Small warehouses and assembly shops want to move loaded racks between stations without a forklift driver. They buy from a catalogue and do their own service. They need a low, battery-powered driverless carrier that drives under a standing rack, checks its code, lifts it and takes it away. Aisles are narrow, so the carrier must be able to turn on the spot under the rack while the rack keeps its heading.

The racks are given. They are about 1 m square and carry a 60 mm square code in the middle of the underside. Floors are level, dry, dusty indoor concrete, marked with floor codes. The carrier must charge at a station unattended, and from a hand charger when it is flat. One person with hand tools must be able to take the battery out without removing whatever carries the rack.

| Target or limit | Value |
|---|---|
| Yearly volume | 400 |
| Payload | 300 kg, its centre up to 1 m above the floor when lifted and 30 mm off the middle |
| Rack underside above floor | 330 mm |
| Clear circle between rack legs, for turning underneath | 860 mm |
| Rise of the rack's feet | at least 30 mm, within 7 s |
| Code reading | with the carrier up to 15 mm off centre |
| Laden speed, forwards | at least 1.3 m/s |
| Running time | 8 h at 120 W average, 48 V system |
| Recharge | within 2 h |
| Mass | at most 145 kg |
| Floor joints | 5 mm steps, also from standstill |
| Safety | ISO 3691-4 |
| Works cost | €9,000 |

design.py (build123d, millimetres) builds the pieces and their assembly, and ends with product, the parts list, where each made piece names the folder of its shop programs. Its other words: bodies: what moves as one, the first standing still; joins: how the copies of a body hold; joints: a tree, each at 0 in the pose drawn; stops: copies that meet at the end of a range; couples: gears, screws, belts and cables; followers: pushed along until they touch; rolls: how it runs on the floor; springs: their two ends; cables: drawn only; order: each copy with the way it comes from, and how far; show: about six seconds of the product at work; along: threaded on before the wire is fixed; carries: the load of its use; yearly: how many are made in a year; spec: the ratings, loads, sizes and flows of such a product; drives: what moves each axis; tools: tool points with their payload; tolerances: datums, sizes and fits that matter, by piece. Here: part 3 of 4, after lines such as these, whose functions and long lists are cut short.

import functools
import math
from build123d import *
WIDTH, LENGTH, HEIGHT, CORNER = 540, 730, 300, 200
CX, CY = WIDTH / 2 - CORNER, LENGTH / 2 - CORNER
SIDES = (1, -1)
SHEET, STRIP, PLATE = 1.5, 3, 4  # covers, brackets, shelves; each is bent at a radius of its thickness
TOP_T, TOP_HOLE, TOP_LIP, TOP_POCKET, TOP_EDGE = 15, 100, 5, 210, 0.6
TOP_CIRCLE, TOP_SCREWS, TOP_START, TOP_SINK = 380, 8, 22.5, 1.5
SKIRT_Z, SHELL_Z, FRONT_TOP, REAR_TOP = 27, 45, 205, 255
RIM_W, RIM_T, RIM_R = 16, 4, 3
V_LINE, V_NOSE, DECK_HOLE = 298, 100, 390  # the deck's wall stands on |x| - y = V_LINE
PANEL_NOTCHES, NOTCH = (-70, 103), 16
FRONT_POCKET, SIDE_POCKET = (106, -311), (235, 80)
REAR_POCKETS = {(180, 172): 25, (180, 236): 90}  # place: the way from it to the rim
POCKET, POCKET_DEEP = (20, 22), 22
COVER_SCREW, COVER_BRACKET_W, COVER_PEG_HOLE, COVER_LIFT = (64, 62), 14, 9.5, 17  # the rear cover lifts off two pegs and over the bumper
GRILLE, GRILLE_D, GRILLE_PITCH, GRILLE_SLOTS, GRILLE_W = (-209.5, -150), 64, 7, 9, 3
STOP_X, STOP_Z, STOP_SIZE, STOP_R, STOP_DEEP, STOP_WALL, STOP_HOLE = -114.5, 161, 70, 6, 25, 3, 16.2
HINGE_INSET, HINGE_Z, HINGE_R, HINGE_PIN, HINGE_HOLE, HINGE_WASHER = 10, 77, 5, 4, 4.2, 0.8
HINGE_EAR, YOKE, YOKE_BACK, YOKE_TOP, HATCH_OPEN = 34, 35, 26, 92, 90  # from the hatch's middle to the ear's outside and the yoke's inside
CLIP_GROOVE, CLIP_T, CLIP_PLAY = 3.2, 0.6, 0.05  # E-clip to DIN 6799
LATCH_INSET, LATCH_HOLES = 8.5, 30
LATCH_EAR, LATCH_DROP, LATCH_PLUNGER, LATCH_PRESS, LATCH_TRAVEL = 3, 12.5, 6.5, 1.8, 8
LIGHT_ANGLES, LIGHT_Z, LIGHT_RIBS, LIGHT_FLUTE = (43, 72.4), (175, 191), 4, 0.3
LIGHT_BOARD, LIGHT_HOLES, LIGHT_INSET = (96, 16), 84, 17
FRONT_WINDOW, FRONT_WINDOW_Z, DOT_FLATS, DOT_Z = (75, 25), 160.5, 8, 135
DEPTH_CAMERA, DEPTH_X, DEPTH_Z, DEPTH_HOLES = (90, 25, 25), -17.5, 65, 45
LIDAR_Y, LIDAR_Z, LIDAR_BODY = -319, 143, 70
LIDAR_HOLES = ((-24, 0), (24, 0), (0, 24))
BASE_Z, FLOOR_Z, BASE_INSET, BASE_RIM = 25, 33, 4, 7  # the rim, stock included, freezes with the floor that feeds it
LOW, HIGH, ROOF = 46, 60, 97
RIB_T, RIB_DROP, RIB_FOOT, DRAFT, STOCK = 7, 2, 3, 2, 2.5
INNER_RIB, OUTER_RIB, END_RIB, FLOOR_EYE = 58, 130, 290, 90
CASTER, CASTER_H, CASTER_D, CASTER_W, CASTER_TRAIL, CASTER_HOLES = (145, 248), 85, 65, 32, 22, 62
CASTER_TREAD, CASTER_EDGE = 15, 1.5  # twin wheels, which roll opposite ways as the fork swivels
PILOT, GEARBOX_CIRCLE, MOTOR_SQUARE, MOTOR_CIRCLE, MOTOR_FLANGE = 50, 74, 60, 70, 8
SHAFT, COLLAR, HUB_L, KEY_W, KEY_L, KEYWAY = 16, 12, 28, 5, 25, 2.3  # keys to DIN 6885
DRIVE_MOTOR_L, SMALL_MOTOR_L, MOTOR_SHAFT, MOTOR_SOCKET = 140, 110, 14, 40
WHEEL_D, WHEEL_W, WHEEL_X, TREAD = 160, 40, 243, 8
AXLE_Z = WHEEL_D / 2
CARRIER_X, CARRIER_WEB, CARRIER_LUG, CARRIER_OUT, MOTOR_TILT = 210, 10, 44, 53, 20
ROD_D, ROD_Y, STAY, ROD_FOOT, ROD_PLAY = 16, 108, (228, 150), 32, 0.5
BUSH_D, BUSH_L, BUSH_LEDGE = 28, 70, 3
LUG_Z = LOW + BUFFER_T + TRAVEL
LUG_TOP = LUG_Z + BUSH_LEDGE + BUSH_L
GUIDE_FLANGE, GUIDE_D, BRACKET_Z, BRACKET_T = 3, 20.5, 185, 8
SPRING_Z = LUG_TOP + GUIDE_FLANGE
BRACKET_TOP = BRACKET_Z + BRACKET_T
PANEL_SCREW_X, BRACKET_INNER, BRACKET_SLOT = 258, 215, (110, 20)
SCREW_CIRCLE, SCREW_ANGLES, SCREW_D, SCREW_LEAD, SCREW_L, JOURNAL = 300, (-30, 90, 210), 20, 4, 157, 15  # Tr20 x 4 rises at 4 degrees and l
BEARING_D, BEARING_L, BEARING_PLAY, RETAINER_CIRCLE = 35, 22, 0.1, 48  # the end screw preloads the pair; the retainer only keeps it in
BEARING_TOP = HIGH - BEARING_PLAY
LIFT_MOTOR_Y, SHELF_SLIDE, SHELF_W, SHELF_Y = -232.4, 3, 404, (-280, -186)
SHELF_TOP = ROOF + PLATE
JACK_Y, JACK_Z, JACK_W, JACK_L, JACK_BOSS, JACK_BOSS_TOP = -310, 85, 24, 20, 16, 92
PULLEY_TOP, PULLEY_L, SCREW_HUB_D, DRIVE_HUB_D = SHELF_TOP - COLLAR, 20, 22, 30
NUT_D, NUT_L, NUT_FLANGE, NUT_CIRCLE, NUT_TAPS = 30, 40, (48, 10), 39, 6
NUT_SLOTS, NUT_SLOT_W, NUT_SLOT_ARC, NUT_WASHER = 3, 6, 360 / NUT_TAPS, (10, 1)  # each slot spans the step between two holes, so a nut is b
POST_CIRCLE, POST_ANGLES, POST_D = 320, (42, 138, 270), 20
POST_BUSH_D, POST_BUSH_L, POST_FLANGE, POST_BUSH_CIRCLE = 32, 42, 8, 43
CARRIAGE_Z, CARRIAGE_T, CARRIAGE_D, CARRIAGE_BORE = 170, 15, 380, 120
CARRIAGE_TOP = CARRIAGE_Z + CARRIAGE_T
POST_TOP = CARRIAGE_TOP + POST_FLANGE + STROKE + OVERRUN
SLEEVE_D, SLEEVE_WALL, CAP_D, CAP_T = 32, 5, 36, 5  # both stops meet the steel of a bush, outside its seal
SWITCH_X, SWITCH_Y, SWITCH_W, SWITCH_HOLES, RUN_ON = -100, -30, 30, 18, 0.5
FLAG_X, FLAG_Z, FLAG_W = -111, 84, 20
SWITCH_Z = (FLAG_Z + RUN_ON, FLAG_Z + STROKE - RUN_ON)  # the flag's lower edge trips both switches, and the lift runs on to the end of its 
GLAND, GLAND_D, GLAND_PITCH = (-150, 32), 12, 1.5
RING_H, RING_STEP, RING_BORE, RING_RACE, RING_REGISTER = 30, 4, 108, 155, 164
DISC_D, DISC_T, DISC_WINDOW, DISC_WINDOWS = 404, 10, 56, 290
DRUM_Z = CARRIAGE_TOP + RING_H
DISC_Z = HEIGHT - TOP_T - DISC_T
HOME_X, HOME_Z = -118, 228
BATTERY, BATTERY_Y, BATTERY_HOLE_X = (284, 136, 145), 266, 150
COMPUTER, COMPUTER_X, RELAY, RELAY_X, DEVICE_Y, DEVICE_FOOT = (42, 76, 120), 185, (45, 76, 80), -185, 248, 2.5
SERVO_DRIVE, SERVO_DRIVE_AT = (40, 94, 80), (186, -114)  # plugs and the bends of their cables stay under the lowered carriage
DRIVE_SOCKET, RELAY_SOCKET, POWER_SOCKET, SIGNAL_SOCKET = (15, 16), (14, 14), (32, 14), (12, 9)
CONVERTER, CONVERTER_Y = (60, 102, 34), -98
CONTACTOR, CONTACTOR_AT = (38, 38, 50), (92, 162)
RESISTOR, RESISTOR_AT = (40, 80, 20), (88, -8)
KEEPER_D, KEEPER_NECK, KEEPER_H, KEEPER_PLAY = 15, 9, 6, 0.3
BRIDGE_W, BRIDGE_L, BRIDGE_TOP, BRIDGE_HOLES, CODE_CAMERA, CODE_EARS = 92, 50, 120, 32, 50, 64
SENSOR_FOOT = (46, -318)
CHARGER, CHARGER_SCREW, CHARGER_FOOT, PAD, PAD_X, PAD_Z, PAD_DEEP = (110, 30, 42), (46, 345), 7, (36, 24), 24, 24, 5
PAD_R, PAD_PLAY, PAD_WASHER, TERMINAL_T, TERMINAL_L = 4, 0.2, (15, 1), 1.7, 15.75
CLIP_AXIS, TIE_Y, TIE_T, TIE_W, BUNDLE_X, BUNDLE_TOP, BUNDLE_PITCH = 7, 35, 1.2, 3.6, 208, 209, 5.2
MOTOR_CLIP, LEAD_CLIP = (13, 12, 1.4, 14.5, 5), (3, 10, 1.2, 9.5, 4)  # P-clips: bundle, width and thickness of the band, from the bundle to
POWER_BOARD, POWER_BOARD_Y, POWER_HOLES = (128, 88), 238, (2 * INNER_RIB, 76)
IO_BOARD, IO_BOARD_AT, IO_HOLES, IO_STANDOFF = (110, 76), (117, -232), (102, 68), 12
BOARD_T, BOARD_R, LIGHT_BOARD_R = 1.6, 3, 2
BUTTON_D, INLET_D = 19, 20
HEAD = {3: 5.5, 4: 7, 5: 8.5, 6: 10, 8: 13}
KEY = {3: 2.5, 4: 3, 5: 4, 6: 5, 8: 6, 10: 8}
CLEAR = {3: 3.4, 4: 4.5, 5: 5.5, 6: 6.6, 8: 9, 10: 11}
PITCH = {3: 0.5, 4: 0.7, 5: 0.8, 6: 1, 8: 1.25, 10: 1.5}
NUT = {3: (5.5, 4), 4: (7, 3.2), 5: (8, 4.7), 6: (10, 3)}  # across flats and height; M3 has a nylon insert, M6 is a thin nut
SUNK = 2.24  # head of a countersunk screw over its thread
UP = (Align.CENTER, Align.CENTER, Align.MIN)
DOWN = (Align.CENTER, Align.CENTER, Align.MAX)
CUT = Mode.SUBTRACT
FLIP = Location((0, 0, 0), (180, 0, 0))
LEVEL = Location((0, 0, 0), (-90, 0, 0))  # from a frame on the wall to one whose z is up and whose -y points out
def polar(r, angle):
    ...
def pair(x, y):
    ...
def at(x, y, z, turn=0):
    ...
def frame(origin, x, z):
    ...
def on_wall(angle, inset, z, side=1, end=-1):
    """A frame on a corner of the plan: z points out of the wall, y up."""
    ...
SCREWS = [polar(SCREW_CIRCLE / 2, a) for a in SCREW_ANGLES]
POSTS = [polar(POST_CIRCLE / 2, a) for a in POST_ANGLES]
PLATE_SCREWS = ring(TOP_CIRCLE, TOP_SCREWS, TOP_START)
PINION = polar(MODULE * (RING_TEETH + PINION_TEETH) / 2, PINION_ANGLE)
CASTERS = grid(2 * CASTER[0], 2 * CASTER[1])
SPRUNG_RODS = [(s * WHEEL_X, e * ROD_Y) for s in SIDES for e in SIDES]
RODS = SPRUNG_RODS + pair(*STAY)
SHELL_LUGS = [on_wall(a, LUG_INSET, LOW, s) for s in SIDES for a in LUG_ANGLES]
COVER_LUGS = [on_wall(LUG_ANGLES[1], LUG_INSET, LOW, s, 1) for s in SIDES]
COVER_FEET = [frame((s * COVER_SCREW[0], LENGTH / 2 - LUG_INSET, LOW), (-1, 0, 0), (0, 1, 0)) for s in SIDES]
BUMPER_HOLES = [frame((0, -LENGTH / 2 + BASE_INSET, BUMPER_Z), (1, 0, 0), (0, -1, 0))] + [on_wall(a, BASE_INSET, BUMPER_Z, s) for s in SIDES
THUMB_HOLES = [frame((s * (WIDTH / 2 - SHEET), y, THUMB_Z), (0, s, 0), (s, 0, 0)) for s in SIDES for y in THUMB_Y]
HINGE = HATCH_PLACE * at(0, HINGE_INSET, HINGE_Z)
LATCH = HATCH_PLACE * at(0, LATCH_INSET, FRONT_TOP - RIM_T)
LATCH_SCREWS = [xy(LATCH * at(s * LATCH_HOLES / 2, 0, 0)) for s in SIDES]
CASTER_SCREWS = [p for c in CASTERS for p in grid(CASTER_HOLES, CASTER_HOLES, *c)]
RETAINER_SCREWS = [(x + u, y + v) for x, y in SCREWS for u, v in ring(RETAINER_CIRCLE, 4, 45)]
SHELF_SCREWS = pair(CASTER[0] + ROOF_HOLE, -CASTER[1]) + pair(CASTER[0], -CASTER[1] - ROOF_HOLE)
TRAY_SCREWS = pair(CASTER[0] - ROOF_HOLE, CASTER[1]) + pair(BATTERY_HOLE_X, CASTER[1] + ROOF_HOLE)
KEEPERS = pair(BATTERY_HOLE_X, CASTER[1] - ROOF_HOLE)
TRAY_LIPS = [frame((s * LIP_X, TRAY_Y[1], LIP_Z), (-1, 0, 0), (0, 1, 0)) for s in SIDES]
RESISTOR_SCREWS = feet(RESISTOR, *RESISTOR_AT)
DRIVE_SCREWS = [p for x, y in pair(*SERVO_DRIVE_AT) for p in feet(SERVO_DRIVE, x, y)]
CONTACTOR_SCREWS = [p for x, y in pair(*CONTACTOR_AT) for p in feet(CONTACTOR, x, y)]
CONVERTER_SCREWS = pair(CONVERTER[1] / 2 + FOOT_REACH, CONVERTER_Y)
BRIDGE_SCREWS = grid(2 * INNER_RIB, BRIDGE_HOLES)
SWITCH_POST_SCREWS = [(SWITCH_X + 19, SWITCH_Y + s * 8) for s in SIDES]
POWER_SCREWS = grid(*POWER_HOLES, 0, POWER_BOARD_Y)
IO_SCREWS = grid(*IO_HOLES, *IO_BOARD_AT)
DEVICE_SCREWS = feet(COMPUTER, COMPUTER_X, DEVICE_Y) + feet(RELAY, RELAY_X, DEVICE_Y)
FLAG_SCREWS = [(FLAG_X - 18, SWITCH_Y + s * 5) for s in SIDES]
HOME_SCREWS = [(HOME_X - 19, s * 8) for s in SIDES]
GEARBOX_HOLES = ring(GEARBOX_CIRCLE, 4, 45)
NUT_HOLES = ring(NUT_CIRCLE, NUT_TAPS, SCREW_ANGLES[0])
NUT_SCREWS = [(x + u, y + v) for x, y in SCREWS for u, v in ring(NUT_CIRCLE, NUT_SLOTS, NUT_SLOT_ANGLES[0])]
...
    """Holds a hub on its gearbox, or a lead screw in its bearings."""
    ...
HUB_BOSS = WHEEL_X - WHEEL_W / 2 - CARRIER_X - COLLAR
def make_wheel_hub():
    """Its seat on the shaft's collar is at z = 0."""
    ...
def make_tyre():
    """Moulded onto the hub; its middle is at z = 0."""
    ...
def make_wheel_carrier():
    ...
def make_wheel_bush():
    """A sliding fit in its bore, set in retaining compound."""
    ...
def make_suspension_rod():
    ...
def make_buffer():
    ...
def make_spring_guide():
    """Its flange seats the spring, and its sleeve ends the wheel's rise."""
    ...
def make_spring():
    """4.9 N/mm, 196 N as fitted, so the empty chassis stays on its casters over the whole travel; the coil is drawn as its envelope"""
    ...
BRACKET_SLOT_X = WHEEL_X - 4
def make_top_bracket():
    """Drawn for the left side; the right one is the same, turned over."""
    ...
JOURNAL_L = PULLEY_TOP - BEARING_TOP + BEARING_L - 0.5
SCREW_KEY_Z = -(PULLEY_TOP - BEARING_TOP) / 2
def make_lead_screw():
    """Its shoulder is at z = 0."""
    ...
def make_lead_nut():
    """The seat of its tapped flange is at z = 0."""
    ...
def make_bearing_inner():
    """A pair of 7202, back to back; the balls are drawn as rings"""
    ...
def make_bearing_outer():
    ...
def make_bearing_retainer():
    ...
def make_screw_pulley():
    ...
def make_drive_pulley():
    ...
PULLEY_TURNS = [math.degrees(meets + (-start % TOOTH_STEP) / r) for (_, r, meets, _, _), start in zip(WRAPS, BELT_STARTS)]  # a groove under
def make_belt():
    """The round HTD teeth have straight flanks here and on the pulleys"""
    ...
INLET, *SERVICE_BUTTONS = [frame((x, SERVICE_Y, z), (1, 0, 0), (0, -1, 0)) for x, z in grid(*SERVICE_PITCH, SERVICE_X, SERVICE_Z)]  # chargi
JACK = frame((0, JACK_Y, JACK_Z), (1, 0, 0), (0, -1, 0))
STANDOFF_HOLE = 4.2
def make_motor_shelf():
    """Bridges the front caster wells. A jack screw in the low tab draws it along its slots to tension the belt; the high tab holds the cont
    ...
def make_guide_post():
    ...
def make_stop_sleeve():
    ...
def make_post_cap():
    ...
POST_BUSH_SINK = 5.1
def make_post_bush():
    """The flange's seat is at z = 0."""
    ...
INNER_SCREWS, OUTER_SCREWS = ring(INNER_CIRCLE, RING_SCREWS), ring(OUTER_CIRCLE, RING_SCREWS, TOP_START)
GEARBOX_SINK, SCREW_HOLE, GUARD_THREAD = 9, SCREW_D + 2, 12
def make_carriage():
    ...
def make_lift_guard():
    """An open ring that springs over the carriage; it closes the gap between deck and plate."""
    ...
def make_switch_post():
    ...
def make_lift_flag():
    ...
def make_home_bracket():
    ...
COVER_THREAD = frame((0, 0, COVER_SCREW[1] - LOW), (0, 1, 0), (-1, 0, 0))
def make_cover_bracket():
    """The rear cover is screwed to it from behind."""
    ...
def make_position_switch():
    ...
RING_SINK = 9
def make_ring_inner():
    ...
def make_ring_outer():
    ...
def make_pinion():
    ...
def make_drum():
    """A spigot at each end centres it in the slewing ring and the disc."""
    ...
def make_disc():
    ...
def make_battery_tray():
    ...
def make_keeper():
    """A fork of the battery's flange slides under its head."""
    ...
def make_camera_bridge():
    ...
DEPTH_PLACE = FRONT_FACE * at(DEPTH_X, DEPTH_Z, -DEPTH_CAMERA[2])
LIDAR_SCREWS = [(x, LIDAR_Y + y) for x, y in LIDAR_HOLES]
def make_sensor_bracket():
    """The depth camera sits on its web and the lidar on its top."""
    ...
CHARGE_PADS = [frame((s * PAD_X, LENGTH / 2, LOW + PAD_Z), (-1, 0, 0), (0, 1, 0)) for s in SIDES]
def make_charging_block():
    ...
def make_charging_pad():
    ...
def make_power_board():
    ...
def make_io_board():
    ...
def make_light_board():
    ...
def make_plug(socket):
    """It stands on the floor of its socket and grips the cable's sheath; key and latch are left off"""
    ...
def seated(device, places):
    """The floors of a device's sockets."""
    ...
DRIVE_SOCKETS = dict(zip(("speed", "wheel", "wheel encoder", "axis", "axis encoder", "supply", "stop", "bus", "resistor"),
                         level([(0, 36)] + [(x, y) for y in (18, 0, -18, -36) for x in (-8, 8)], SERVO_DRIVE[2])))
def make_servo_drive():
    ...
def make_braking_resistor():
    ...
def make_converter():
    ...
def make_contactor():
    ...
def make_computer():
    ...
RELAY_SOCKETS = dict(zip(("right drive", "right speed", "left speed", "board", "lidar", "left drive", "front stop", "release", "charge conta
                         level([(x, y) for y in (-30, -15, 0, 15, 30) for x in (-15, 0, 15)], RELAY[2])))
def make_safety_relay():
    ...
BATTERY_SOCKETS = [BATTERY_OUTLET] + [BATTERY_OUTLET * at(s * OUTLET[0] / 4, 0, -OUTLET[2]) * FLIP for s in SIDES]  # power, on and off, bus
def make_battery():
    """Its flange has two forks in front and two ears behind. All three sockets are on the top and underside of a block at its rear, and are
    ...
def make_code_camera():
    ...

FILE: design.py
def make_speaker():
    """Its rim is at z = 0."""
    with BuildPart() as speaker:
        turned([(35, 0), (35, -3), (32, -3), (18, -12), (16, -12), (16, -22), (0, -22), (0, -7), (9, -10), (31, -1), (31, 0)])
    return speaker.part


def make_antenna():
    with BuildPart() as antenna:
        with BuildSketch():
            RectangleRounded(40, 20, 2)
        extrude(amount=-1)
    return antenna.part


LATCH_AXIS = frame((0, 0, -LATCH_DROP), (1, 0, 0), (0, -1, 0))
LATCH_TIP = round(-wall_behind_hinge(LATCH_PLUNGER / 2) - HINGE_INSET + LATCH_INSET, 2)


def make_latch_body():
    """It hangs under z = 0, and its plunger points to -y."""
    with BuildPart() as body:
        with BuildSketch():
            span(-LATCH_HOLES / 2 - 5, LATCH_HOLES / 2 + 5, -4.5, 5.5, 2)
            circles(pair(LATCH_HOLES / 2, 0), CLEAR[3])
        extrude(amount=-LATCH_EAR)
        with BuildSketch():
            span(-7, 7, -3, 24, 1)
        extrude(amount=-LATCH_DROP - 5.5)
        drilled([LATCH_AXIS * at(0, 0, 3)], LATCH_PLUNGER + 0.2, 25)
    return body.part


def make_latch_plunger():
    """The magnet in its tip is at z = 0."""
    with BuildPart() as plunger:
        Cylinder(LATCH_PLUNGER / 2, 24, align=DOWN)
    return plunger.part


def make_p_clip(d, wide, t, reach, screw):
    """It lies on z = 0, and the cables run along y."""
    with BuildPart() as clip:
        with BuildSketch(Plane.XZ):
            circles([(0, t + d / 2)], d + 2 * t, Mode.ADD)
            span(0, reach + wide / 2, 0, 2 * t)
            circles([(0, t + d / 2)], d)
        extrude(amount=wide / 2, both=True)
        drilled([at(reach, 0, 2 * t)], screw + 0.4, 2 * t)
    return clip.part


def make_ring_terminal():
    """The wire leaves along +x."""
    with BuildPart() as terminal:
        with BuildSketch():
            Circle(4.25)
            span(0, TERMINAL_L - 6, -2.4, 2.4)
            Circle(2.65, mode=CUT)
        extrude(amount=TERMINAL_T)
        with BuildSketch(Plane.YZ.offset(TERMINAL_L)):
            circles([(0, 2.4)], 4.8, Mode.ADD)
        extrude(amount=-7)
    return terminal.part


def make_gland():
    with BuildPart() as gland:
        turned([(2, -6), (GLAND_D / 2, -6), (GLAND_D / 2, 0), (5.8, 0), (5.8, 16), (4.5, 19), (2, 19)])
        hexagon(14, 4.6)
        hexagon(14, 9, z=7)
        Cylinder(2, 19, align=UP, mode=CUT)
    return gland.part


def make_cable_clip():
    """It sticks at z = 0, and the cables run along y."""
    with BuildPart() as clip:
        with BuildSketch():
            RectangleRounded(16, 16, 2)
        extrude(amount=1.5)
        with BuildSketch(Plane.XZ):
            circles([(0, CLIP_AXIS)], 12.4, Mode.ADD)
            circles([(0, CLIP_AXIS)], 10)
        extrude(amount=2, both=True)
    return clip.part


def make_cable_tie():
    """Round the left top bracket's inner edge and the cables that lie on it."""
    slot = BRACKET_SLOT_X - BRACKET_SLOT[1] / 2
    with BuildSketch() as inside:
        Polygon((BRACKET_INNER, BRACKET_Z), (slot, BRACKET_Z), (slot, BUNDLE_TOP - 4), (slot - 4, BUNDLE_TOP), (BUNDLE_X + 4, BUNDLE_TOP), (BUNDLE_X, BUNDLE_TOP - 4), (BUNDLE_X, BRACKET_TOP), align=None)
    with BuildPart() as tie:
        with BuildSketch(Plane.XZ):
            offset(inside.sketch, TIE_T)
            with Locations((slot - 9, BUNDLE_TOP + 2.3)):  # its head
                Rectangle(6.4, 4.6)
            add(inside.sketch, mode=CUT)
        extrude(amount=TIE_W / 2, both=True)
    return tie.part


def make_button_body():
    with BuildPart() as body:
        r = BUTTON_D / 2
        turned([(0, -30), (r - 1, -30), (r - 1, -16), (r, -16), (r, 0), (11, 0), (11, 1.2), (10.2, 2), (7.35, 2), (7.35, -3.1), (0, -3.1)])
        with Locations((0, 0, -30)):
            with GridLocations(6, 6, 2, 2):
                Box(0.5, 2.8, 7, align=DOWN)
    return body.part


def make_button():
    with BuildPart() as button:
        turned([(0, -0.5), (7.25, -0.5), (7.25, 2.3), (0, 2.3)])
    return button.part


INLET_PINS, INLET_PILOTS = pair(3.5, -1.5), pair(1.5, 3.5)


def make_charging_socket():
    """Its two power and two pilot contacts lie sunk in the insert, out of a finger's reach."""
    with BuildPart() as body:
        r = INLET_D / 2
        turned([(0, -20), (r - 2, -20), (r - 2, -12), (r, -12), (r, 0), (r + 2, 0), (r + 2, 2.5), (r, 2.5), (r, 11), (r - 1.5, 11), (r - 1.5, 3), (r - 3, 3), (r - 3, 9), (0, 9)])
        for places, d in ((INLET_PINS, 3), (INLET_PILOTS, 1.5)):
            drilled(level(places, 9), d, 10)
            with Locations(*level(places, -20)):
                Cylinder(d / 2, 5, align=DOWN)
    return body.part


# Standard parts

def hexagon(across, high, mode=Mode.ADD, z=0):
    with BuildSketch(Plane.XY.offset(z)) as outline:
        RegularPolygon(across / 2, 6, major_radius=False)
    extrude(outline.sketch, amount=high, mode=mode)


def make_cap_screw(d, length):
    with BuildPart() as screw:
        turned([(0, -length), (0.4 * d, -length), (d / 2, 0.1 * d - length), (d / 2, 0), (HEAD[d] / 2, 0), (HEAD[d] / 2, 0.9 * d), (HEAD[d] / 2 - 0.1 * d, d), (0, d)])
        hexagon(KEY[d], -d / 2, CUT, d)
    return screw.part


def make_button_screw(d, length):
    r, high = {4: 3.8, 5: 4.75, 6: 5.25, 8: 7}[d], 0.55 * d
    with BuildPart() as screw:
        turned([(0, -length), (0.4 * d, -length), (d / 2, 0.1 * d - length), (d / 2, 0), (r, 0), (r, 0.15 * high), (0.9 * r, 0.4 * high), (0.7 * r, 0.73 * high), (0.42 * r, high), (0, high)])
        hexagon(KEY[d] - 1, -d / 3, CUT, high)
    return screw.part


def make_sunk_screw(d, length):
    with BuildPart() as screw:
        turned([(0, -length), (0.4 * d, -length), (d / 2, 0.1 * d - length), (d / 2, -(SUNK - 1) * d / 2), (SUNK * d / 2, 0), (0, 0)])
        hexagon(0.6 * d, -0.36 * d, CUT)
    return screw.part


def make_tapping_screw():
    with BuildPart() as screw:
        turned([(0, -9.5), (0.3, -9.5), (1.45, -7.2), (1.45, 0), (2.75, 0), (2.75, 1.4), (1.8, 2.4), (0, 2.4)])
    return screw.part


def make_nut(d):
    across, high = NUT[d]
    with BuildPart() as nut:
        hexagon(across, high)
        Cylinder(d / 2, high, align=UP, mode=CUT)
    return nut.part


def make_hexagon_screw(d, length):
    with BuildPart() as screw:
        turned([(0, -length), (0.4 * d, -length), (d / 2, 0.1 * d - length), (d / 2, 0), (0, 0)])
        hexagon(NUT[d][0], 4)
    return screw.part


def make_washer(bore, d, t):
    with BuildPart() as washer:
        Cylinder(d / 2, t, align=UP)
        Cylinder(bore / 2, t, align=UP, mode=CUT)
    return washer.part


def make_e_clip():
    """It is open towards +x."""
    with BuildPart() as clip:
        with BuildSketch():
            Circle(3.5)
            Circle(CLIP_GROOVE / 2, mode=CUT)
            span(0, 4, -1.35, 1.35, mode=CUT)
        extrude(amount=CLIP_T)
    return clip.part


DECK_POST_L = REAR_TOP - POCKET_DEEP - BRACKET_TOP


def make_deck_post():
    with BuildPart() as post:
        hexagon(8, DECK_POST_L)
        Cylinder(2.5, 8, align=DOWN)
        drilled([at(0, 0, DECK_POST_L)], 5, 10)
    return post.part


def make_standoff():
    """Self-clinching; the head that is pressed flush into the shelf is left off"""
    with BuildPart() as standoff:
        Cylinder(STANDOFF_HOLE / 2, IO_STANDOFF, align=UP)
        Cylinder(1.5, IO_STANDOFF, align=UP, mode=CUT)
    return standoff.part


# Places in the assembly; of a pair, the left one comes first

REAR = at(0, 0, 0, 180)
CARRIERS = [frame((s * CARRIER_X, 0, AXLE_Z), (0, s, 0), (s, 0, 0)) for s in SIDES]
WHEEL_DRIVES = [frame((s * CARRIER_X, 0, AXLE_Z), (0, *polar(1, MOTOR_TILT)), (s, 0, 0)) for s in SIDES]
LIFT_DRIVE = frame((0, LIFT_MOTOR_Y, SHELF_TOP), (-1, 0, 0), (0, 0, -1))
TURN_DRIVE = frame((*PINION, CARRIAGE_Z), (-1, 0, 0), (0, 0, 1))
GEARBOXES = [*WHEEL_DRIVES, LIFT_DRIVE, TURN_DRIVE]

OUTPUTS = [*WHEEL_DRIVES, at(0, LIFT_MOTOR_Y, SHELF_TOP, PULLEY_TURNS[0]) * FLIP, TURN_DRIVE]
HUBS = [p * at(0, 0, COLLAR) for p in OUTPUTS]
MOTORS = [p * motor_seat(side) for p, side in zip(GEARBOXES, (1, -1, 1, -1))]
LEAD_SCREWS = [at(x, y, PULLEY_TOP, turn) for (x, y), turn in zip(SCREWS, PULLEY_TURNS[1:])]
CASTER_TOPS = level(CASTERS, CASTER_H)
CASTER_WHEELS = [p * side * at(0, 0, (CASTER_W - CASTER_TREAD) / 2) for p in CASTER_TOPS for side in (CASTER_AXLE, CASTER_AXLE * FLIP)]
STOPS = [FRONT_FACE * at(STOP_X, STOP_Z, -STOP_DEEP), REAR * REAR_STOP_FACE * at(-STOP_X - CX, STOP_Z, -STOP_DEEP, 180)]
LIGHTS = [on_wall(sum(LIGHT_ANGLES) / 2, LIGHT_INSET, sum(LIGHT_Z) / 2, s) for s in SIDES]
DECK_LUGS = [at(s * FRONT_POCKET[0], FRONT_POCKET[1], FRONT_TOP - POCKET_DEEP, 90 - s * 90) for s in SIDES]
DECK_LUGS += [at(s * x, y, REAR_TOP - POCKET_DEEP, 90 + s * (turn - 90)) for (x, y), turn in REAR_POCKETS.items() for s in SIDES]
POCKETS = level(pair(*FRONT_POCKET), FRONT_TOP - POCKET_DEEP) + level([p for place in (SIDE_POCKET, *REAR_POCKETS) for p in pair(*place)], REAR_TOP - POCKET_DEEP)
PANEL_TABS = [at(s * PANEL_SCREW_X, y, BRACKET_TOP, 90 - s * 90) for s in SIDES for y in PANEL_NOTCHES]
STEP_MIDDLE = WIDTH / 2 - SHEET - STEP_PLATE[0] / 2 / math.sqrt(2) + 0.2
STEP_PLATES = [frame((s * STEP_MIDDLE, STEP_MIDDLE - V_LINE, (FRONT_TOP + REAR_TOP - SHEET) / 2), (1, s, 0), (s, -1, 0)) for s in SIDES]
SWITCHES = [frame((SWITCH_X, SWITCH_Y, z), (0, 1, 0), (-1, 0, 0)) for z in SWITCH_Z] + [frame((HOME_X, 0, HOME_Z), (0, 1, 0), (1, 0, 0))]
CODE_CAMERAS = [at(0, 0, BRIDGE_TOP), at(0, 0, BRIDGE_TOP - STRIP) * FLIP]
BUMPER_PLACES = [turn * p for turn in (Location(), REAR) for p in BUMPER_HOLES]
HINGE_PINS = [HINGE * frame((s * (HINGE_EAR - SHEET - 0.2), 0, 0), (0, -1, 0), (s, 0, 0)) for s in SIDES]
HATCH_EARS = [HINGE * frame((s * (HINGE_EAR - SHEET / 2), 0, 0), (0, 1, 0), (1, 0, 0)) for s in SIDES]
PLUNGER = LATCH * LATCH_AXIS * at(0, 0, LATCH_TIP)
COVER_BRACKETS = [at(s * COVER_SCREW[0], LENGTH / 2 - SHEET, LOW, -90) for s in SIDES]
END_WASHERS = [p * at(0, 0, HUB_L) for p in HUBS] + [p * FLIP for p in level(SCREWS, BEARING_TOP - BEARING_L)]
JACK_TIP = END_RIB + JACK_BOSS / 2 + (JACK_BOSS_TOP - JACK_Z + 2.4) * math.tan(math.radians(DRAFT))
BELT_Z = PULLEY_TOP - PULLEY_L / 2
PAD_STUDS = [p * at(0, 0, -CHARGER[1], 90 + s * 90) * FLIP for p, s in zip(CHARGE_PADS, SIDES)]
PAD_NUTS = [p * at(0, 0, PAD_WASHER[1]) for p in PAD_STUDS]
TERMINALS = [p * at(0, 0, NUT[5][1]) for p in PAD_NUTS]
CLIPS = [*[frame((s * (CONTACTOR_AT[0] - CONTACTOR[0] / 2), CONTACTOR_AT[1], HIGH + 9), (0, 0, 1), (-s, 0, 0)) for s in SIDES],
         frame((-BRIDGE_W / 2, -12, 100), (0, 0, -1), (-1, 0, 0)), at(42, -196, SHELF_TOP, -120),
         frame((COMPUTER_X - COMPUTER[0] / 2, DEVICE_Y + 26, SHELF_TOP + COMPUTER[2] - 11), (0, 0, -1), (-1, 0, 0))]
DRIVES, RELAY_PLACE, BATTERY_PLACE = level(pair(*SERVO_DRIVE_AT), LOW), at(RELAY_X, DEVICE_Y, SHELF_TOP), at(0, BATTERY_Y, SHELF_TOP)
DRIVE_PLUGS = [p for drive in DRIVES for p in seated(drive, DRIVE_SOCKETS.values())][:-1]  # the right drive has no resistor


def on(places, points, z=0):
    """The points of a pattern, on each of the frames."""
    return [place * p for place in places for p in level(points, z)]


def lifted(places, z):
    return [p * at(0, 0, z) for p in places]


def flipped(places):
    return [p * FLIP for p in places]


if __name__ == "__main__":
    m3x6, m3x8, m4x10, m4x16, m5x10, m5x12, m5x16, m5x20 = [make_cap_screw(*size) for size in ((3, 6), (3, 8), (4, 10), (4, 16), (5, 10), (5, 12), (5, 16), (5, 20))]
    m5x25, m6x16, m8x30, m8x90 = [make_cap_screw(*size) for size in ((5, 25), (6, 16), (8, 30), (8, 90))]
    button_m4, button_m5, short_button_m6, button_m6, button_m8 = [make_button_screw(*size) for size in ((4, 12), (5, 8), (6, 10), (6, 16), (8, 20))]
    sunk_m3, sunk_m5, long_sunk_m5, sunk_m6, sunk_m8, sunk_m10 = [make_sunk_screw(*size) for size in ((3, 12), (5, 16), (5, 45), (6, 20), (8, 20), (10, 25))]

    def copies_at(places, piece):
        return [place * piece for place in places]

    assembly = Compound(children=[
        Location() * make_base(),  # Base-1
        *copies_at(CASTER_TOPS, make_caster_plate()),  # Caster plate
        *copies_at(CASTER_TOPS, make_caster_fork()),  # Caster fork
        *copies_at(CASTER_WHEELS, make_caster_wheel()),  # Caster wheel
        *copies_at(flipped(level(CASTER_SCREWS, CASTER_H - 5)), m6x16),  # Caster screw, thread lock

        *copies_at(GEARBOXES, make_gearbox_case()),  # Gearbox case
        *copies_at(MOTORS, make_gearbox_input()),  # Gearbox input
        *copies_at(OUTPUTS, make_gearbox_output()),  # Gearbox output
        *copies_at(MOTORS[:2], make_servo_case(DRIVE_MOTOR_L)),  # Wheel motor
        *copies_at(MOTORS[:2], make_servo_rotor(DRIVE_MOTOR_L)),  # Wheel motor rotor
        *copies_at(MOTORS[2:], make_servo_case(SMALL_MOTOR_L)),  # Axis motor
        *copies_at(MOTORS[2:], make_servo_rotor(SMALL_MOTOR_L)),  # Axis motor rotor
        *copies_at(flipped(on(MOTORS, MOTOR_HOLES, -MOTOR_FLANGE)), m5x16),  # Motor screw, thread lock
        *copies_at([p * key_place(SHAFT, HUB_L / 2) for p in HUBS] + [p * key_place(JOURNAL, SCREW_KEY_Z) for p in LEAD_SCREWS], make_key()),  # Key
        *copies_at(END_WASHERS, make_end_washer()),  # End washer
        *copies_at(lifted(END_WASHERS, PLATE), m6x16),  # Hub screw, thread lock

        *copies_at(HUBS[:2], make_wheel_hub()),  # Wheel hub
        *copies_at(lifted(HUBS[:2], HUB_BOSS + WHEEL_W / 2), make_tyre()),  # Tyre
        *copies_at(CARRIERS, make_wheel_carrier()),  # Wheel carrier
        *copies_at(on(WHEEL_DRIVES, GEARBOX_HOLES, CARRIER_WEB), sunk_m6),  # Carrier screw, thread lock
        *copies_at(level(SPRUNG_RODS, LUG_Z + BUSH_LEDGE), make_wheel_bush()),  # Wheel bush
        *copies_at(level(RODS, ROD_FOOT), make_suspension_rod()),  # Suspension rod
        *copies_at(flipped(level(RODS + POSTS, BASE_Z)), sunk_m8),  # Foot screw, thread lock
        *copies_at(level(SPRUNG_RODS, LOW), make_buffer()),  # Buffer
        *copies_at(level(SPRUNG_RODS, LUG_TOP), make_spring_guide()),  # Spring guide
        *copies_at(level(SPRUNG_RODS, SPRING_Z), make_spring()),  # Spring
        *copies_at([at(0, 0, BRACKET_Z), Location((0, 0, BRACKET_TOP), (0, 180, 0))], make_top_bracket()),  # Top bracket
        *copies_at(level(RODS, BRACKET_TOP), button_m8),  # Bracket screw, thread lock

        *copies_at(level(SCREWS, BEARING_TOP - BEARING_L), make_bearing_inner()),  # Screw bearing inner ring
        *copies_at(level(SCREWS, BEARING_TOP - BEARING_L), make_bearing_outer()),  # Screw bearing outer ring
        *copies_at(level(SCREWS, HIGH), make_bearing_retainer()),  # Bearing retainer
        *copies_at(level(RETAINER_SCREWS, HIGH + STRIP), m4x10),  # Retainer screw, thread lock
        *copies_at(LEAD_SCREWS, make_lead_screw()),  # Lead screw
        *copies_at(level(SCREWS, CARRIAGE_Z), make_lead_nut()),  # Lead nut
        *copies_at(flipped(LEAD_SCREWS), make_screw_pulley()),  # Screw pulley
        HUBS[2] * make_drive_pulley(),  # Drive pulley-1
        at(0, 0, BELT_Z) * make_belt(),  # Belt-1
        Location() * make_motor_shelf(),  # Motor shelf-1
        *copies_at(on([LIFT_DRIVE], GEARBOX_HOLES, PLATE) + on([TURN_DRIVE], GEARBOX_HOLES, CARRIAGE_T - GEARBOX_SINK), m6x16),  # Gearbox screw, thread lock
        *copies_at(level(SHELF_SCREWS, SHELF_TOP), button_m6),  # Shelf screw, thread lock
        JACK * at(0, 0, JACK_Y + JACK_TIP + JACK_L) * make_hexagon_screw(6, JACK_L),  # Jack screw-1
        JACK * make_nut(6),  # Jack nut-1
        *copies_at(level(POSTS, ROD_FOOT), make_guide_post()),  # Guide post
        *copies_at(level(POSTS, HIGH), make_stop_sleeve()),  # Stop sleeve
        *copies_at(level(POSTS, POST_TOP), make_post_cap()),  # Post cap
        *copies_at(level(POSTS, POST_TOP + CAP_T), button_m6),  # Post screw, thread lock
        at(0, 0, CARRIAGE_Z) * make_carriage(),  # Carriage-1
        *copies_at([at(x, y, CARRIAGE_TOP, a) for (x, y), a in zip(POSTS, POST_ANGLES)], make_post_bush()),  # Post bush
        *copies_at(level(POST_BUSH_SCREWS, CARRIAGE_TOP + POST_FLANGE - POST_BUSH_SINK), m5x12),  # Bush screw, thread lock
        *copies_at(level(NUT_SCREWS, CARRIAGE_TOP), make_washer(5.3, *NUT_WASHER)),  # Lead nut washer
        *copies_at(level(NUT_SCREWS, CARRIAGE_TOP + NUT_WASHER[1]), m5x25),  # Lead nut screw, thread lock
        *copies_at(P_CLIPS[:2], make_p_clip(*MOTOR_CLIP)),  # Motor cable clip
        *copies_at(lifted(P_CLIP_HOLES[:2], 2 * MOTOR_CLIP[2]), m5x10),  # Motor clip screw
        *copies_at(P_CLIPS[2:], make_p_clip(*LEAD_CLIP)),  # Switch lead clip
        *copies_at(lifted(P_CLIP_HOLES[2:], 2 * LEAD_CLIP[2]), m4x10),  # Lead clip screw
        at(*GLAND, CARRIAGE_TOP) * make_gland(),  # Cable gland-1
        Location() * make_lift_guard(),  # Lift guard-1
        *copies_at(lifted(GUARD_HOLES, SHEET), button_m4),  # Guard screw, thread lock
        at(SWITCH_X, SWITCH_Y, HIGH) * make_switch_post(),  # Switch post-1
        *copies_at(level(SWITCH_POST_SCREWS, HIGH + STRIP), m5x12),  # Switch post screw, thread lock
        at(FLAG_X, SWITCH_Y, CARRIAGE_Z, 180) * FLIP * make_lift_flag(),  # Lift flag-1
        at(HOME_X, 0, CARRIAGE_TOP, 180) * make_home_bracket(),  # Home bracket-1
        *copies_at(flipped(level(FLAG_SCREWS, CARRIAGE_Z - STRIP)) + level(HOME_SCREWS, CARRIAGE_TOP + STRIP), m4x10),  # Angle screw, thread lock
        *copies_at(SWITCHES, make_position_switch()),  # Position switch
        *copies_at(on(SWITCHES, pair(SWITCH_HOLES / 2, 0), STRIP), m3x6),  # Switch screw, thread lock

        at(0, 0, CARRIAGE_TOP) * make_ring_inner(),  # Slewing ring inner-1
        at(0, 0, CARRIAGE_TOP) * make_ring_outer(),  # Slewing ring outer-1
        *copies_at(level(INNER_SCREWS, DRUM_Z - RING_STEP - RING_SINK), m8x30),  # Ring screw
        HUBS[3] * make_pinion(),  # Pinion-1
        at(0, 0, DRUM_Z) * make_drum(),  # Drum-1
        HOME_FLAG * m6x16,  # Home flag screw, thread lock-1
        at(0, 0, DISC_Z) * make_disc(),  # Disc-1
        *copies_at(level(OUTER_SCREWS, DISC_Z + DISC_T), m8x90),  # Drum bolt
        at(0, 0, HEIGHT - TOP_T) * make_top_plate(),  # Top plate-1
        *copies_at(level(PLATE_SCREWS, HEIGHT - TOP_SINK), sunk_m10),  # Plate screw, thread lock

        at(0, 0, ROOF) * make_battery_tray(),  # Battery tray-1
        *copies_at(level(TRAY_SCREWS, SHELF_TOP), sunk_m5),  # Tray screw, thread lock
        BATTERY_PLACE * make_battery(),  # Battery-1
        *copies_at(seated(BATTERY_PLACE, BATTERY_SOCKETS[:1]), make_plug(POWER_SOCKET)),  # Battery power plug
        *copies_at(seated(BATTERY_PLACE, BATTERY_SOCKETS[1:]), make_plug(SIGNAL_SOCKET)),  # Battery signal plug
        *copies_at(level(KEEPERS, SHELF_TOP), make_keeper()),  # Keeper
        *copies_at(level(KEEPERS, SHELF_TOP + KEEPER_H), m5x20),  # Keeper screw, thread lock
        *copies_at(lifted(TRAY_LIPS, STRIP), short_button_m6),  # Battery screw, thread lock
        at(COMPUTER_X, DEVICE_Y, SHELF_TOP) * make_computer(),  # Computer-1
        RELAY_PLACE * make_safety_relay(),  # Safety relay-1
        *copies_at(seated(RELAY_PLACE, RELAY_SOCKETS.values()), make_plug(RELAY_SOCKET)),  # Relay plug
        *copies_at(level(DEVICE_SCREWS, SHELF_TOP + DEVICE_FOOT), m3x6),  # Tray device screw, thread lock
        *copies_at(DRIVES, make_servo_drive()),  # Servo drive
        *copies_at(DRIVE_PLUGS, make_plug(DRIVE_SOCKET)),  # Drive plug
        *copies_at(level(pair(*CONTACTOR_AT), HIGH), make_contactor()),  # Contactor
        at(0, CONVERTER_Y, HIGH, 90) * make_converter(),  # Converter-1
        at(*RESISTOR_AT, LOW) * make_braking_resistor(),  # Braking resistor-1
        *copies_at(level(DRIVE_SCREWS + RESISTOR_SCREWS, LOW + DEVICE_FOOT) + level(CONTACTOR_SCREWS + CONVERTER_SCREWS, HIGH + DEVICE_FOOT), m5x12),  # Device screw, thread lock
        at(0, POWER_BOARD_Y, HIGH) * make_power_board(),  # Power board-1
        *copies_at(level(IO_SCREWS, ROOF), make_standoff()),  # Standoff
        at(*IO_BOARD_AT, ROOF + IO_STANDOFF) * make_io_board(),  # IO board-1
        *copies_at(level(POWER_SCREWS, HIGH + BOARD_T) + level(IO_SCREWS, ROOF + IO_STANDOFF + BOARD_T), m3x8),  # Board screw, thread lock
        *copies_at(SERVICE_BUTTONS[:2], make_button_body()),  # Service button
        *copies_at(SERVICE_BUTTONS[:2], make_button()),  # Service button cap
        *copies_at(lifted(SERVICE_BUTTONS[:2], -PLATE), make_panel_nut(BUTTON_D)),  # Service button nut
        SERVICE_BUTTONS[2] * make_button_body(),  # Release button-1
        SERVICE_BUTTONS[2] * make_button(),  # Release button cap-1
        SERVICE_BUTTONS[2] * at(0, 0, -PLATE) * make_panel_nut(BUTTON_D),  # Release button nut-1
        INLET * make_charging_socket(),  # Charging socket-1
        INLET * at(0, 0, -PLATE) * make_panel_nut(INLET_D),  # Charging socket nut-1
        Location() * make_charging_block(),  # Charging block-1
        *copies_at(CHARGE_PADS, make_charging_pad()),  # Charging pad
        *copies_at(CHARGE_PADS, long_sunk_m5),  # Pad screw
        *copies_at(PAD_STUDS, make_washer(5.3, *PAD_WASHER)),  # Pad washer
        *copies_at(PAD_NUTS + lifted(TERMINALS, TERMINAL_T), make_nut(5)),  # Pad nut
        *copies_at(TERMINALS, make_ring_terminal()),  # Ring terminal
        *copies_at(CLIPS, make_cable_clip()),  # Cable clip
        *copies_at([at(0, e * TIE_Y, 0, turn) for turn in (0, 180) for e in SIDES], make_cable_tie()),  # Cable tie
        *copies_at(level(pair(*CHARGER_SCREW), LOW + CHARGER_FOOT), m5x16),  # Block screw, thread lock
        at(0, 0, HIGH) * make_camera_bridge(),  # Camera bridge-1
        *copies_at(CODE_CAMERAS, make_code_camera()),  # Code camera
        *copies_at(level(pair(CODE_EARS / 2, 0), BRIDGE_TOP + STRIP), m4x16),  # Code camera screw, thread lock
        *copies_at(flipped(level(pair(CODE_EARS / 2, 0), BRIDGE_TOP - 2 * STRIP)), make_nut(4)),  # Code camera nut
        *copies_at(level(BRIDGE_SCREWS, HIGH + STRIP), m5x12),  # Bridge screw, thread lock
        Location() * make_sensor_bracket(),  # Sensor bracket-1
        *copies_at(level(pair(*SENSOR_FOOT), LOW + STRIP), m5x12),  # Sensor bracket screw, thread lock
        at(0, LIDAR_Y, LIDAR_Z) * make_lidar(),  # Lidar-1
        *copies_at(flipped(level(LIDAR_SCREWS, LIDAR_Z - STRIP)), m4x10),  # Lidar screw, thread lock
        DEPTH_PLACE * make_depth_camera(),  # Depth camera-1
        *copies_at(flipped(on([DEPTH_PLACE], pair(DEPTH_HOLES / 2, 0), -STRIP)), m3x6),  # Depth camera screw, thread lock

        Location() * make_front_shell(),  # Front shell-1
        REAR * make_rear_shell(),  # Rear shell-1
        at(0, 0, FRONT_TOP - RIM_T) * make_front_rim(),  # Front rim-1
        at(0, 0, REAR_TOP - RIM_T, 180) * make_rear_rim(),  # Rear rim-1
        *copies_at([p * LEVEL for p in SHELL_LUGS], make_shell_lug()),  # Shell lug
        *copies_at(lifted([p * LEVEL for p in SHELL_LUGS + COVER_FEET], STRIP), m5x12),  # Shell screw, thread lock
        *copies_at([p * LEVEL for p in COVER_LUGS], make_cover_lug()),  # Cover lug
        *copies_at([p * LEVEL for p in COVER_LUGS], m5x10),  # Cover peg screw, thread lock
        *copies_at(COVER_BRACKETS, make_cover_bracket()),  # Cover bracket
        *copies_at([p * COVER_THREAD * at(0, 0, SHEET) for p in COVER_BRACKETS], button_m5),  # Cover screw, thread lock
        *copies_at(DECK_LUGS, make_deck_lug()),  # Deck lug
        Location() * make_hatch(),  # Hatch-1
        *copies_at(HATCH_EARS, make_hatch_ear()),  # Hatch ear
        HINGE * make_hinge_yoke(),  # Hinge yoke-1
        *copies_at(HINGE_PINS, make_hinge_pin()),  # Hinge pin
        *copies_at(lifted(HINGE_PINS, PIN_GRIP - SHEET - HINGE_WASHER - 0.2), make_washer(4.3, 9, HINGE_WASHER)),  # Hinge washer
        *copies_at(lifted(HINGE_PINS, PIN_GRIP), make_e_clip()),  # Hinge clip
        LATCH * make_latch_body(),  # Push latch-1
        PLUNGER * make_latch_plunger(),  # Push latch plunger-1
        *copies_at(level(LATCH_SCREWS, FRONT_TOP), sunk_m3),  # Latch screw
        *copies_at(flipped(on([LATCH], pair(LATCH_HOLES / 2, 0), -LATCH_EAR)), make_nut(3)),  # Latch nut
        *copies_at(STOPS, make_stop_recess()),  # Stop recess
        *copies_at(STOPS, make_stop_body()),  # Emergency stop
        *copies_at(STOPS, make_stop_head()),  # Emergency stop head
        *copies_at(lifted(STOPS, -STOP_WALL), make_panel_nut(16)),  # Emergency stop nut
        *copies_at(LIGHTS, make_light_diffuser()),  # Light diffuser
        *copies_at(lifted(LIGHTS, -BOARD_T), make_light_board()),  # Light board
        *copies_at(flipped(on(LIGHTS, pair(LIGHT_HOLES / 2, 0), -BOARD_T)), make_tapping_screw()),  # Light screw

        FRONT_FACE * at(0, FRONT_WINDOW_Z, -SHEET) * make_front_window(),  # Front window-1
        *copies_at(SIDE_WINDOWS, make_side_window()),  # Side window
        *copies_at(lifted(SIDE_WINDOWS, -SHEET), make_antenna()),  # Antenna
        *copies_at([Location(), REAR], make_bumper_carrier()),  # Bumper carrier
        *copies_at(lifted(BUMPER_PLACES, STRIP), button_m4),  # Bumper screw, thread lock
        *copies_at([Location(), REAR], make_bumper_edge()),  # Bumper edge
        Location() * make_left_panel(),  # Left panel-1
        Location() * make_right_panel(),  # Right panel-1
        *copies_at(STEP_PLATES, make_step_plate()),  # Step plate
        *copies_at(PANEL_TABS, make_panel_tab()),  # Panel tab
        *copies_at(lifted(PANEL_TABS, SHEET), button_m5),  # Panel screw, thread lock
        *copies_at(lifted(THUMB_HOLES, SHEET), make_thumb_screw()),  # Thumb screw
        at(0, 0, FRONT_TOP) * make_front_deck(),  # Front deck-1
        at(0, 0, FRONT_TOP) * make_deck_wall(),  # Deck wall-1
        at(0, 0, REAR_TOP) * make_upper_deck(),  # Upper deck-1
        at(0, 0, REAR_TOP) * make_battery_lid(),  # Battery lid-1
        *copies_at(POCKETS, make_deck_pocket()),  # Deck pocket
        *copies_at(level(pair(*SIDE_POCKET), BRACKET_TOP), make_deck_post()),  # Deck post
        *copies_at(lifted(POCKETS, SHEET), button_m5),  # Deck screw, thread lock
        at(*GRILLE, FRONT_TOP - SHEET) * make_speaker(),  # Loudspeaker-1
    ])


def point(place):
    return [round(v, 3) for v in place.position]


def way(place, sign=1):
    return [round(sign * v, 5) for v in place.z_axis.direction]


LOCKED = ("Hub screw", "Gearbox screw", "Shelf screw", "Caster screw", "Post screw", "Battery screw", "Bush screw", "Retainer screw", "Block screw", "Foot screw", "Bracket screw",
          "Device screw", "Angle screw", "Switch post screw", "Bridge screw", "Sensor bracket screw", "Shell screw", "Guard screw", "Tray device screw", "Lidar screw", "Bumper screw",
          "Motor screw", "Carrier screw", "Plate screw", "Code camera screw", "Panel screw", "Deck screw", "Tray screw", "Switch screw", "Board screw", "Depth camera screw", "Lead nut screw",
          "Home flag screw", "Keeper screw", "Cover peg screw", "Cover screw")  # medium strength; a dry nylon patch where a screw passes through plastics


def full(name):
    return name + ", thread lock" * (name in LOCKED)


def copies(name, *numbers):
    """copies("Pin", 3) is the third pin, copies("Pin", 1, 4) the first to the fourth."""
    return [f"{full(name)}-{k}" for k in range(numbers[0], numbers[-1] + 1)]


def fours(name, k):
    return copies(name, 4 * k - 3, 4 * k)


def twos(name, k):
    return copies(name, 2 * k - 1, 2 * k)


def made(material, finish, *names):
    return {name: {"folder": name.lower().replace(" ", "_"), "material": material, "finish": finish} for name in names}


def standard(size, *names):
    return {full(name): {"bought": size} for name in names}


def unit(bought, material, finish, grams, threads=()):
    return {"bought": bought, "material": material, "finish": finish, "grams": grams, **({"threads": list(threads)} if threads else {})}


def threads(places, d, deep, pitch=None, male=False):
    return [{"male": male, "d": d, "pitch": pitch or PITCH[d], "from": point(p), "to": point(p * at(0, 0, -deep))} for p in places]


def hinge(name, parent, place, **more):
    return {"name": name, "type": "hinge", "on": parent, "moves": name, "at": point(place), "axis": way(place), **more}


def slide(name, parent, place, ends, **more):
    return {"name": name, "type": "slide", "on": parent, "moves": name, "at": point(place), "axis": way(place), "range": ends, **more}


def put(names, side=(0, 0, 1), travel=40):
    return {"put": [names] if isinstance(names, str) else names, "from": list(side), "travel": travel}


def group(name, *steps):
    return {"group": name, "steps": list(steps)}


ORANGE, BLACK, ZINC, STEEL, DARK = "#f47a20 paint", "#262628 paint", "zinc steel", "bright steel", "#262628 plastic"
BELOW, AHEAD, BEHIND = (0, 0, -1), (0, -1, 0), (0, 1, 0)
HANDS = ("left", "right")
GEARBOX = "right-angle bevel-planetary gearbox 20:1, 45 N m, taper output bearings, lip seal, for a 60 mm servo"
WHEEL_SERVO = "servo motor 48 V 400 W 1.27 N m, 3.8 N m peak, 4000 rpm, with spring brake 1.5 N m and safety-rated sine-cosine encoder"
AXIS_SERVO = "servo motor 48 V 200 W 0.64 N m, 1.9 N m peak, 3000 rpm, with spring brake 1.5 N m and 2500-line encoder"
LEAD_SCREW = "trapezoidal lead screw Tr20 x 4 with bronze nut, round flange 48 with six M5, self-locking, greased, thread 157 long, the ends machined to drawing"
SCREW_BEARING = "angular contact ball bearings 7202, sealed matched pair, 15 x 35 x 22"
SLEWING_RING = "four-point slewing ring bearing 108 x 220 x 30, sealed, 108 hardened outer teeth of module 2"
CASTER_UNIT = "low twin-wheel swivel castor, top plate 76 x 76, two 65 x 15 polyurethane wheels, 200 kg"
STOP_BUTTON = "emergency stop button 16 mm, head 30, twist release, 2 NC, 3 A"
PUSH_BUTTON = "stainless push button switch 19 mm, momentary, 2 NO, 5 A"
LATCHING_BUTTON = "stainless push button switch 19 mm, latching, 1 NO and 1 NC, 5 A"
CHARGING_SOCKET = "keyed panel socket M20, 2 touch-proof female contacts, 60 V 25 A, and 2 pilot contacts with 8k2 across them"
BATTERY_PACK = "lithium iron phosphate battery 48 V 25 Ah with BMS protection, thermistor, 40 A fuse, remote on/off switch input and CAN, and its mating plugs"
SAFETY_RELAY = "programmable two-channel safety relay 24 V 6 W, 45 wide, with speed and direction monitor for two encoders, instant and delayed safe outputs, inputs for stop buttons, edges, scanner, position switches and mirror contacts, CAN, and its mating plugs"
DUAL_DRIVE = "dual servo drive 48 V, 2 x 15 A, 35 A peak, with quick-stop input, two-channel STO, brake outputs with their own supply, encoder loop-through, braking chopper and CANopen, and its mating plugs"
PUSH_LATCH = "miniature magnetic push latch 40 x 28, push to open, 8 N, holds 10 N, 8 mm travel"

PIECES = {
    **made("aluminium A356", "cast aluminium", "Base"),  # heat-treated to T6 before it is milled
    **made("ductile iron", BLACK, "Wheel carrier"),
    **made("aluminium 6061-T6", "#606063 anodised", "Top plate"),
    **made("aluminium 6061-T6", "#262628 anodised", "Carriage", "Spring guide"),
    **made("TPU", DARK, "Tyre"),
    **made("hardened shaft steel", "ground steel", "Suspension rod", "Guide post"),
    **made("alloy steel 42CrMo4", "blackened steel", "Pinion"),
    **made("spring steel", ZINC, "Spring"),
    **made("acetal (POM)", DARK, "Charging block"),
    **made("rubber NBR", "black rubber", "Buffer"),
    **made("copper", "nickel", "Charging pad"),
    **made("mild steel S235", ZINC, "End washer", "Top bracket", "Bearing retainer", "Motor shelf", "Stop sleeve", "Post cap", "Switch post", "Lift flag", "Home bracket", "Battery tray", "Camera bridge"),
    **made("mild steel S235", BLACK, "Wheel hub", "Drum", "Disc", "Sensor bracket", "Bumper carrier"),
    **made("mild steel S235", ORANGE, "Front rim", "Rear rim", "Shell lug", "Deck lug"),
    **made("steel DC01", ORANGE, "Front shell", "Rear shell", "Hatch", "Left panel", "Right panel", "Step plate", "Panel tab"),
    **made("steel DC01", BLACK, "Lift guard", "Front deck", "Deck wall", "Upper deck", "Battery lid", "Deck pocket"),
    **made("ABS", "#f47a20 plastic", "Stop recess"),
    **made("PC", "#19c15a plastic", "Light diffuser"),
    **made("acrylic", "#3c3c40 plastic", "Front window", "Side window"),
    **made("FR4", "green plastic", "Power board", "IO board", "Light board"),
    **made("steel DC01", ORANGE, "Hatch ear", "Hinge yoke"),
    **made("mild steel S235", ORANGE, "Cover lug"),
    **made("mild steel S235", ZINC, "Cover bracket", "Keeper", "Hinge pin"),

    "Caster plate": unit(CASTER_UNIT, "steel", ZINC, 320),
    "Caster fork": unit(CASTER_UNIT, "steel", ZINC, 290),
    "Caster wheel": unit(CASTER_UNIT, "polyurethane", DARK, 150),
    "Gearbox case": unit(GEARBOX, "steel", "aluminium", 2200, threads(level(GEARBOX_HOLES, 0), 6, 14) + threads(on([motor_seat() * FLIP], MOTOR_HOLES), 5, 11)),
    "Gearbox input": unit(GEARBOX, "steel", STEEL, 80),
    "Gearbox output": unit(GEARBOX, "steel", STEEL, 250, threads([at(0, 0, COLLAR + HUB_L - 0.5)], 6, 15)),
    "Wheel motor": unit(WHEEL_SERVO, "aluminium", BLACK, 1400),
    "Wheel motor rotor": unit(WHEEL_SERVO, "steel", STEEL, 480),
    "Axis motor": unit(AXIS_SERVO, "aluminium", BLACK, 1050),
    "Axis motor rotor": unit(AXIS_SERVO, "steel", STEEL, 350),
    "Key": unit("parallel key DIN6885 A 5 x 5 x 25, steel C45", "steel C45", STEEL, 4.7),
    "Wheel bush": unit("linear ball bush 16 x 28 x 70, long, 1230 N", "bearing steel", "ground steel", 145),
    "Post bush": unit("flanged linear ball bearing LMF20UU, sealed, 20 x 32 x 42, 882 N", "bearing steel", "ground steel", 180),
    "Screw bearing inner ring": unit(SCREW_BEARING, "bearing steel", STEEL, 45),
    "Screw bearing outer ring": unit(SCREW_BEARING, "bearing steel", STEEL, 45),
    "Lead screw": unit(LEAD_SCREW, "steel C45", STEEL, 400, threads([at(0, 0, SCREW_L)], SCREW_D, SCREW_L, SCREW_LEAD, True) + threads([at(0, 0, -JOURNAL_L) * FLIP], 6, THREAD_DEEP[6])),
    "Lead nut": unit(LEAD_SCREW, "bronze", "bronze", 225, threads([Location()], SCREW_D, NUT_L, SCREW_LEAD) + threads(level(NUT_HOLES, 0), 5, NUT_FLANGE[1])),
    "Screw pulley": unit("timing pulley HTD 5M, 36 teeth, 15 mm belt, bore 15, keyway", "steel", "blackened steel", 355),
    "Drive pulley": unit("timing pulley HTD 5M, 48 teeth, 15 mm belt, bore 16, keyway", "steel", "blackened steel", 650),
    "Belt": {**unit("timing belt HTD 5M, 15 wide, endless, 1125 long, 225 teeth", "rubber", "black rubber", 58), "flexible": True},
    "Slewing ring inner": unit(SLEWING_RING, "alloy steel", "blackened steel", 1900),
    "Slewing ring outer": unit(SLEWING_RING, "alloy steel", "blackened steel", 3300, threads(level(OUTER_SCREWS, RING_H), 8, RING_H - RING_STEP)),
    "Position switch": unit("inductive limit switch 24 V, flat 28 x 12 x 8, range 5 mm, PNP", "PBT", "yellow plastic", 12),
    "Battery": unit(BATTERY_PACK, "steel", BLACK, 15000),
    "Battery power plug": unit(BATTERY_PACK, "PA6", DARK, 12),
    "Battery signal plug": unit(BATTERY_PACK, "PA6", DARK, 1.5),
    "Computer": unit("fanless navigation computer 24 V 25 W with inertial sensor, Wi-Fi, three Ethernet ports, USB, CAN, sensor supplies and speaker output", "aluminium", "aluminium", 650),
    "Safety relay": unit(SAFETY_RELAY, "PA6", "yellow plastic", 300),
    "Relay plug": unit(SAFETY_RELAY, "PA6", DARK, 3),
    "Servo drive": unit(DUAL_DRIVE, "aluminium", BLACK, 560),
    "Drive plug": unit(DUAL_DRIVE, "PA6", DARK, 4),
    "Braking resistor": unit("braking resistor 4 ohm 60 W, 1 kJ in a pulse, aluminium housed, with thermal switch", "aluminium", "aluminium", 150),
    "Contactor": unit("DC contactor 48 V 50 A with mirror contact, coil 24 V 2 W with diode", "PA6", DARK, 190),
    "Converter": unit("isolated DC converter 48 V to 24 V 150 W", "aluminium", "aluminium", 380),
    "Code camera": unit("code reading camera with ring light, field 40 degrees across its shorter side, 12 V 3 W, Ethernet", "aluminium", BLACK, 160),
    "Lidar": unit("2D lidar scanner 270 degrees, 25 m, with eight protective fields to 5 m, three two-channel inputs that select them and two safe switching outputs, 24 V 4 W, Ethernet", "aluminium", "#151517 paint", 300, threads(flipped(level(LIDAR_HOLES, 0)), 4, 9)),
    "Depth camera": unit("stereo depth camera 90 x 25 x 25, USB, 5 V 2 W", "aluminium", BLACK, 75, threads(flipped(level(pair(DEPTH_HOLES / 2, 0), 0)), 3, 5)),
    "Loudspeaker": unit("loudspeaker 70 x 22, 8 ohm, 3 W", "steel", BLACK, 70),
    "Antenna": unit("self-adhesive Wi-Fi antenna 40 x 20", "polyimide", DARK, 2),
    "Bumper edge": unit("pressure-sensitive rubber safety edge 15 x 11, 8k2, made to length", "rubber EPDM", "#2c2c2e plastic", 120),
    "Push latch": unit(PUSH_LATCH, "ABS", DARK, 7),
    "Push latch plunger": unit(PUSH_LATCH, "acetal (POM)", DARK, 1.5),
    "Pad screw": unit("brass countersunk socket screw M5 x 45", "brass", "nickel", 7.5, threads([at(0, 0, -PAD_DEEP)], 5, 40, male=True)),
    "Pad washer": unit("large or penny washer ISO7093 M5, 15 x 1, zinc steel", "steel", ZINC, 1.2),
    "Pad nut": unit("brass hexagon nut M5", "brass", "brass", 1.4, threads([at(0, 0, NUT[5][1])], 5, NUT[5][1])),
    "Motor cable clip": unit("nylon P-clip 13 mm, 12 wide, M5, black", "PA6", DARK, 1.4),
    "Switch lead clip": unit("nylon P-clip 3 mm, 10 wide, M4, black", "PA6", DARK, 0.5),
    "Ring terminal": unit("bare ring terminal 4 mm2, M5", "copper, tinned", "tin", 1.5),
    "Cable gland": unit("brass cable gland M12 x 1.5, cable 3 to 6.5 mm, IP68", "brass", "nickel", 12, threads([Location()], GLAND_D, 6, GLAND_PITCH, True)),
    "Cable clip": unit("self-adhesive cable clip 16 x 16, nylon, for a bundle of 10", "PA6", DARK, 0.6),
    "Cable tie": {**unit("cable tie 3.6 x 140, nylon, 180 N", "PA6", DARK, 0.7), "flexible": True},
    "Emergency stop": unit(STOP_BUTTON, "PA6", "#b8b8b8 plastic", 14, threads([Location()], 16, 12, 1, True)),
    "Emergency stop head": unit(STOP_BUTTON, "PC", "#e5202a plastic", 7),
    "Emergency stop nut": unit(STOP_BUTTON, "PA6", DARK, 1, threads([Location()], 16, 3, 1)),
    "Service button": unit(PUSH_BUTTON, "stainless steel 304", "stainless steel", 22, threads([Location()], BUTTON_D, 16, 1, True)),
    "Service button cap": unit(PUSH_BUTTON, "stainless steel 304", "stainless steel", 3.6),
    "Service button nut": unit(PUSH_BUTTON, "nickel brass", "nickel", 4.2, threads([Location()], BUTTON_D, 3, 1)),
    "Release button": unit(LATCHING_BUTTON, "stainless steel 304", "stainless steel", 22, threads([Location()], BUTTON_D, 16, 1, True)),
    "Release button cap": unit(LATCHING_BUTTON, "stainless steel 304", "stainless steel", 3.6),
    "Release button nut": unit(LATCHING_BUTTON, "nickel brass", "nickel", 4.2, threads([Location()], BUTTON_D, 3, 1)),
    "Charging socket": unit(CHARGING_SOCKET, "zinc alloy", "nickel", 22, threads([Location()], INLET_D, 12, 1, True)),
    "Charging socket nut": unit(CHARGING_SOCKET, "nickel brass", "nickel", 3.7, threads([Location()], INLET_D, 3, 1)),
    "Thumb screw": unit("knurled thumb screw M5 x 12, low, head 20 x 4, with nylon locking patch", "steel", "#3a3a3c paint", 11, threads([Location()], 5, 12, male=True)),
    "Deck post": unit("male-female hexagon standoff M5 x 40 + 8, 8 across flats, brass", "brass", "brass", 18, threads([Location()], 5, 8, male=True) + threads([at(0, 0, DECK_POST_L)], 5, 10)),

    **standard("ISO4762 M3x6", "Switch screw", "Depth camera screw", "Tray device screw"),
    **standard("ISO4762 M3x8", "Board screw"),
    **standard("ISO4762 M4x10", "Retainer screw", "Angle screw", "Lidar screw", "Lead clip screw"),
    **standard("ISO4762 M4x16", "Code camera screw"),
    **standard("ISO4762 M5x10", "Cover peg screw", "Motor clip screw"),
    **standard("ISO4762 M5x12", "Bush screw", "Switch post screw", "Device screw", "Bridge screw", "Sensor bracket screw", "Shell screw"),
    **standard("ISO4762 M5x16", "Motor screw", "Block screw"),
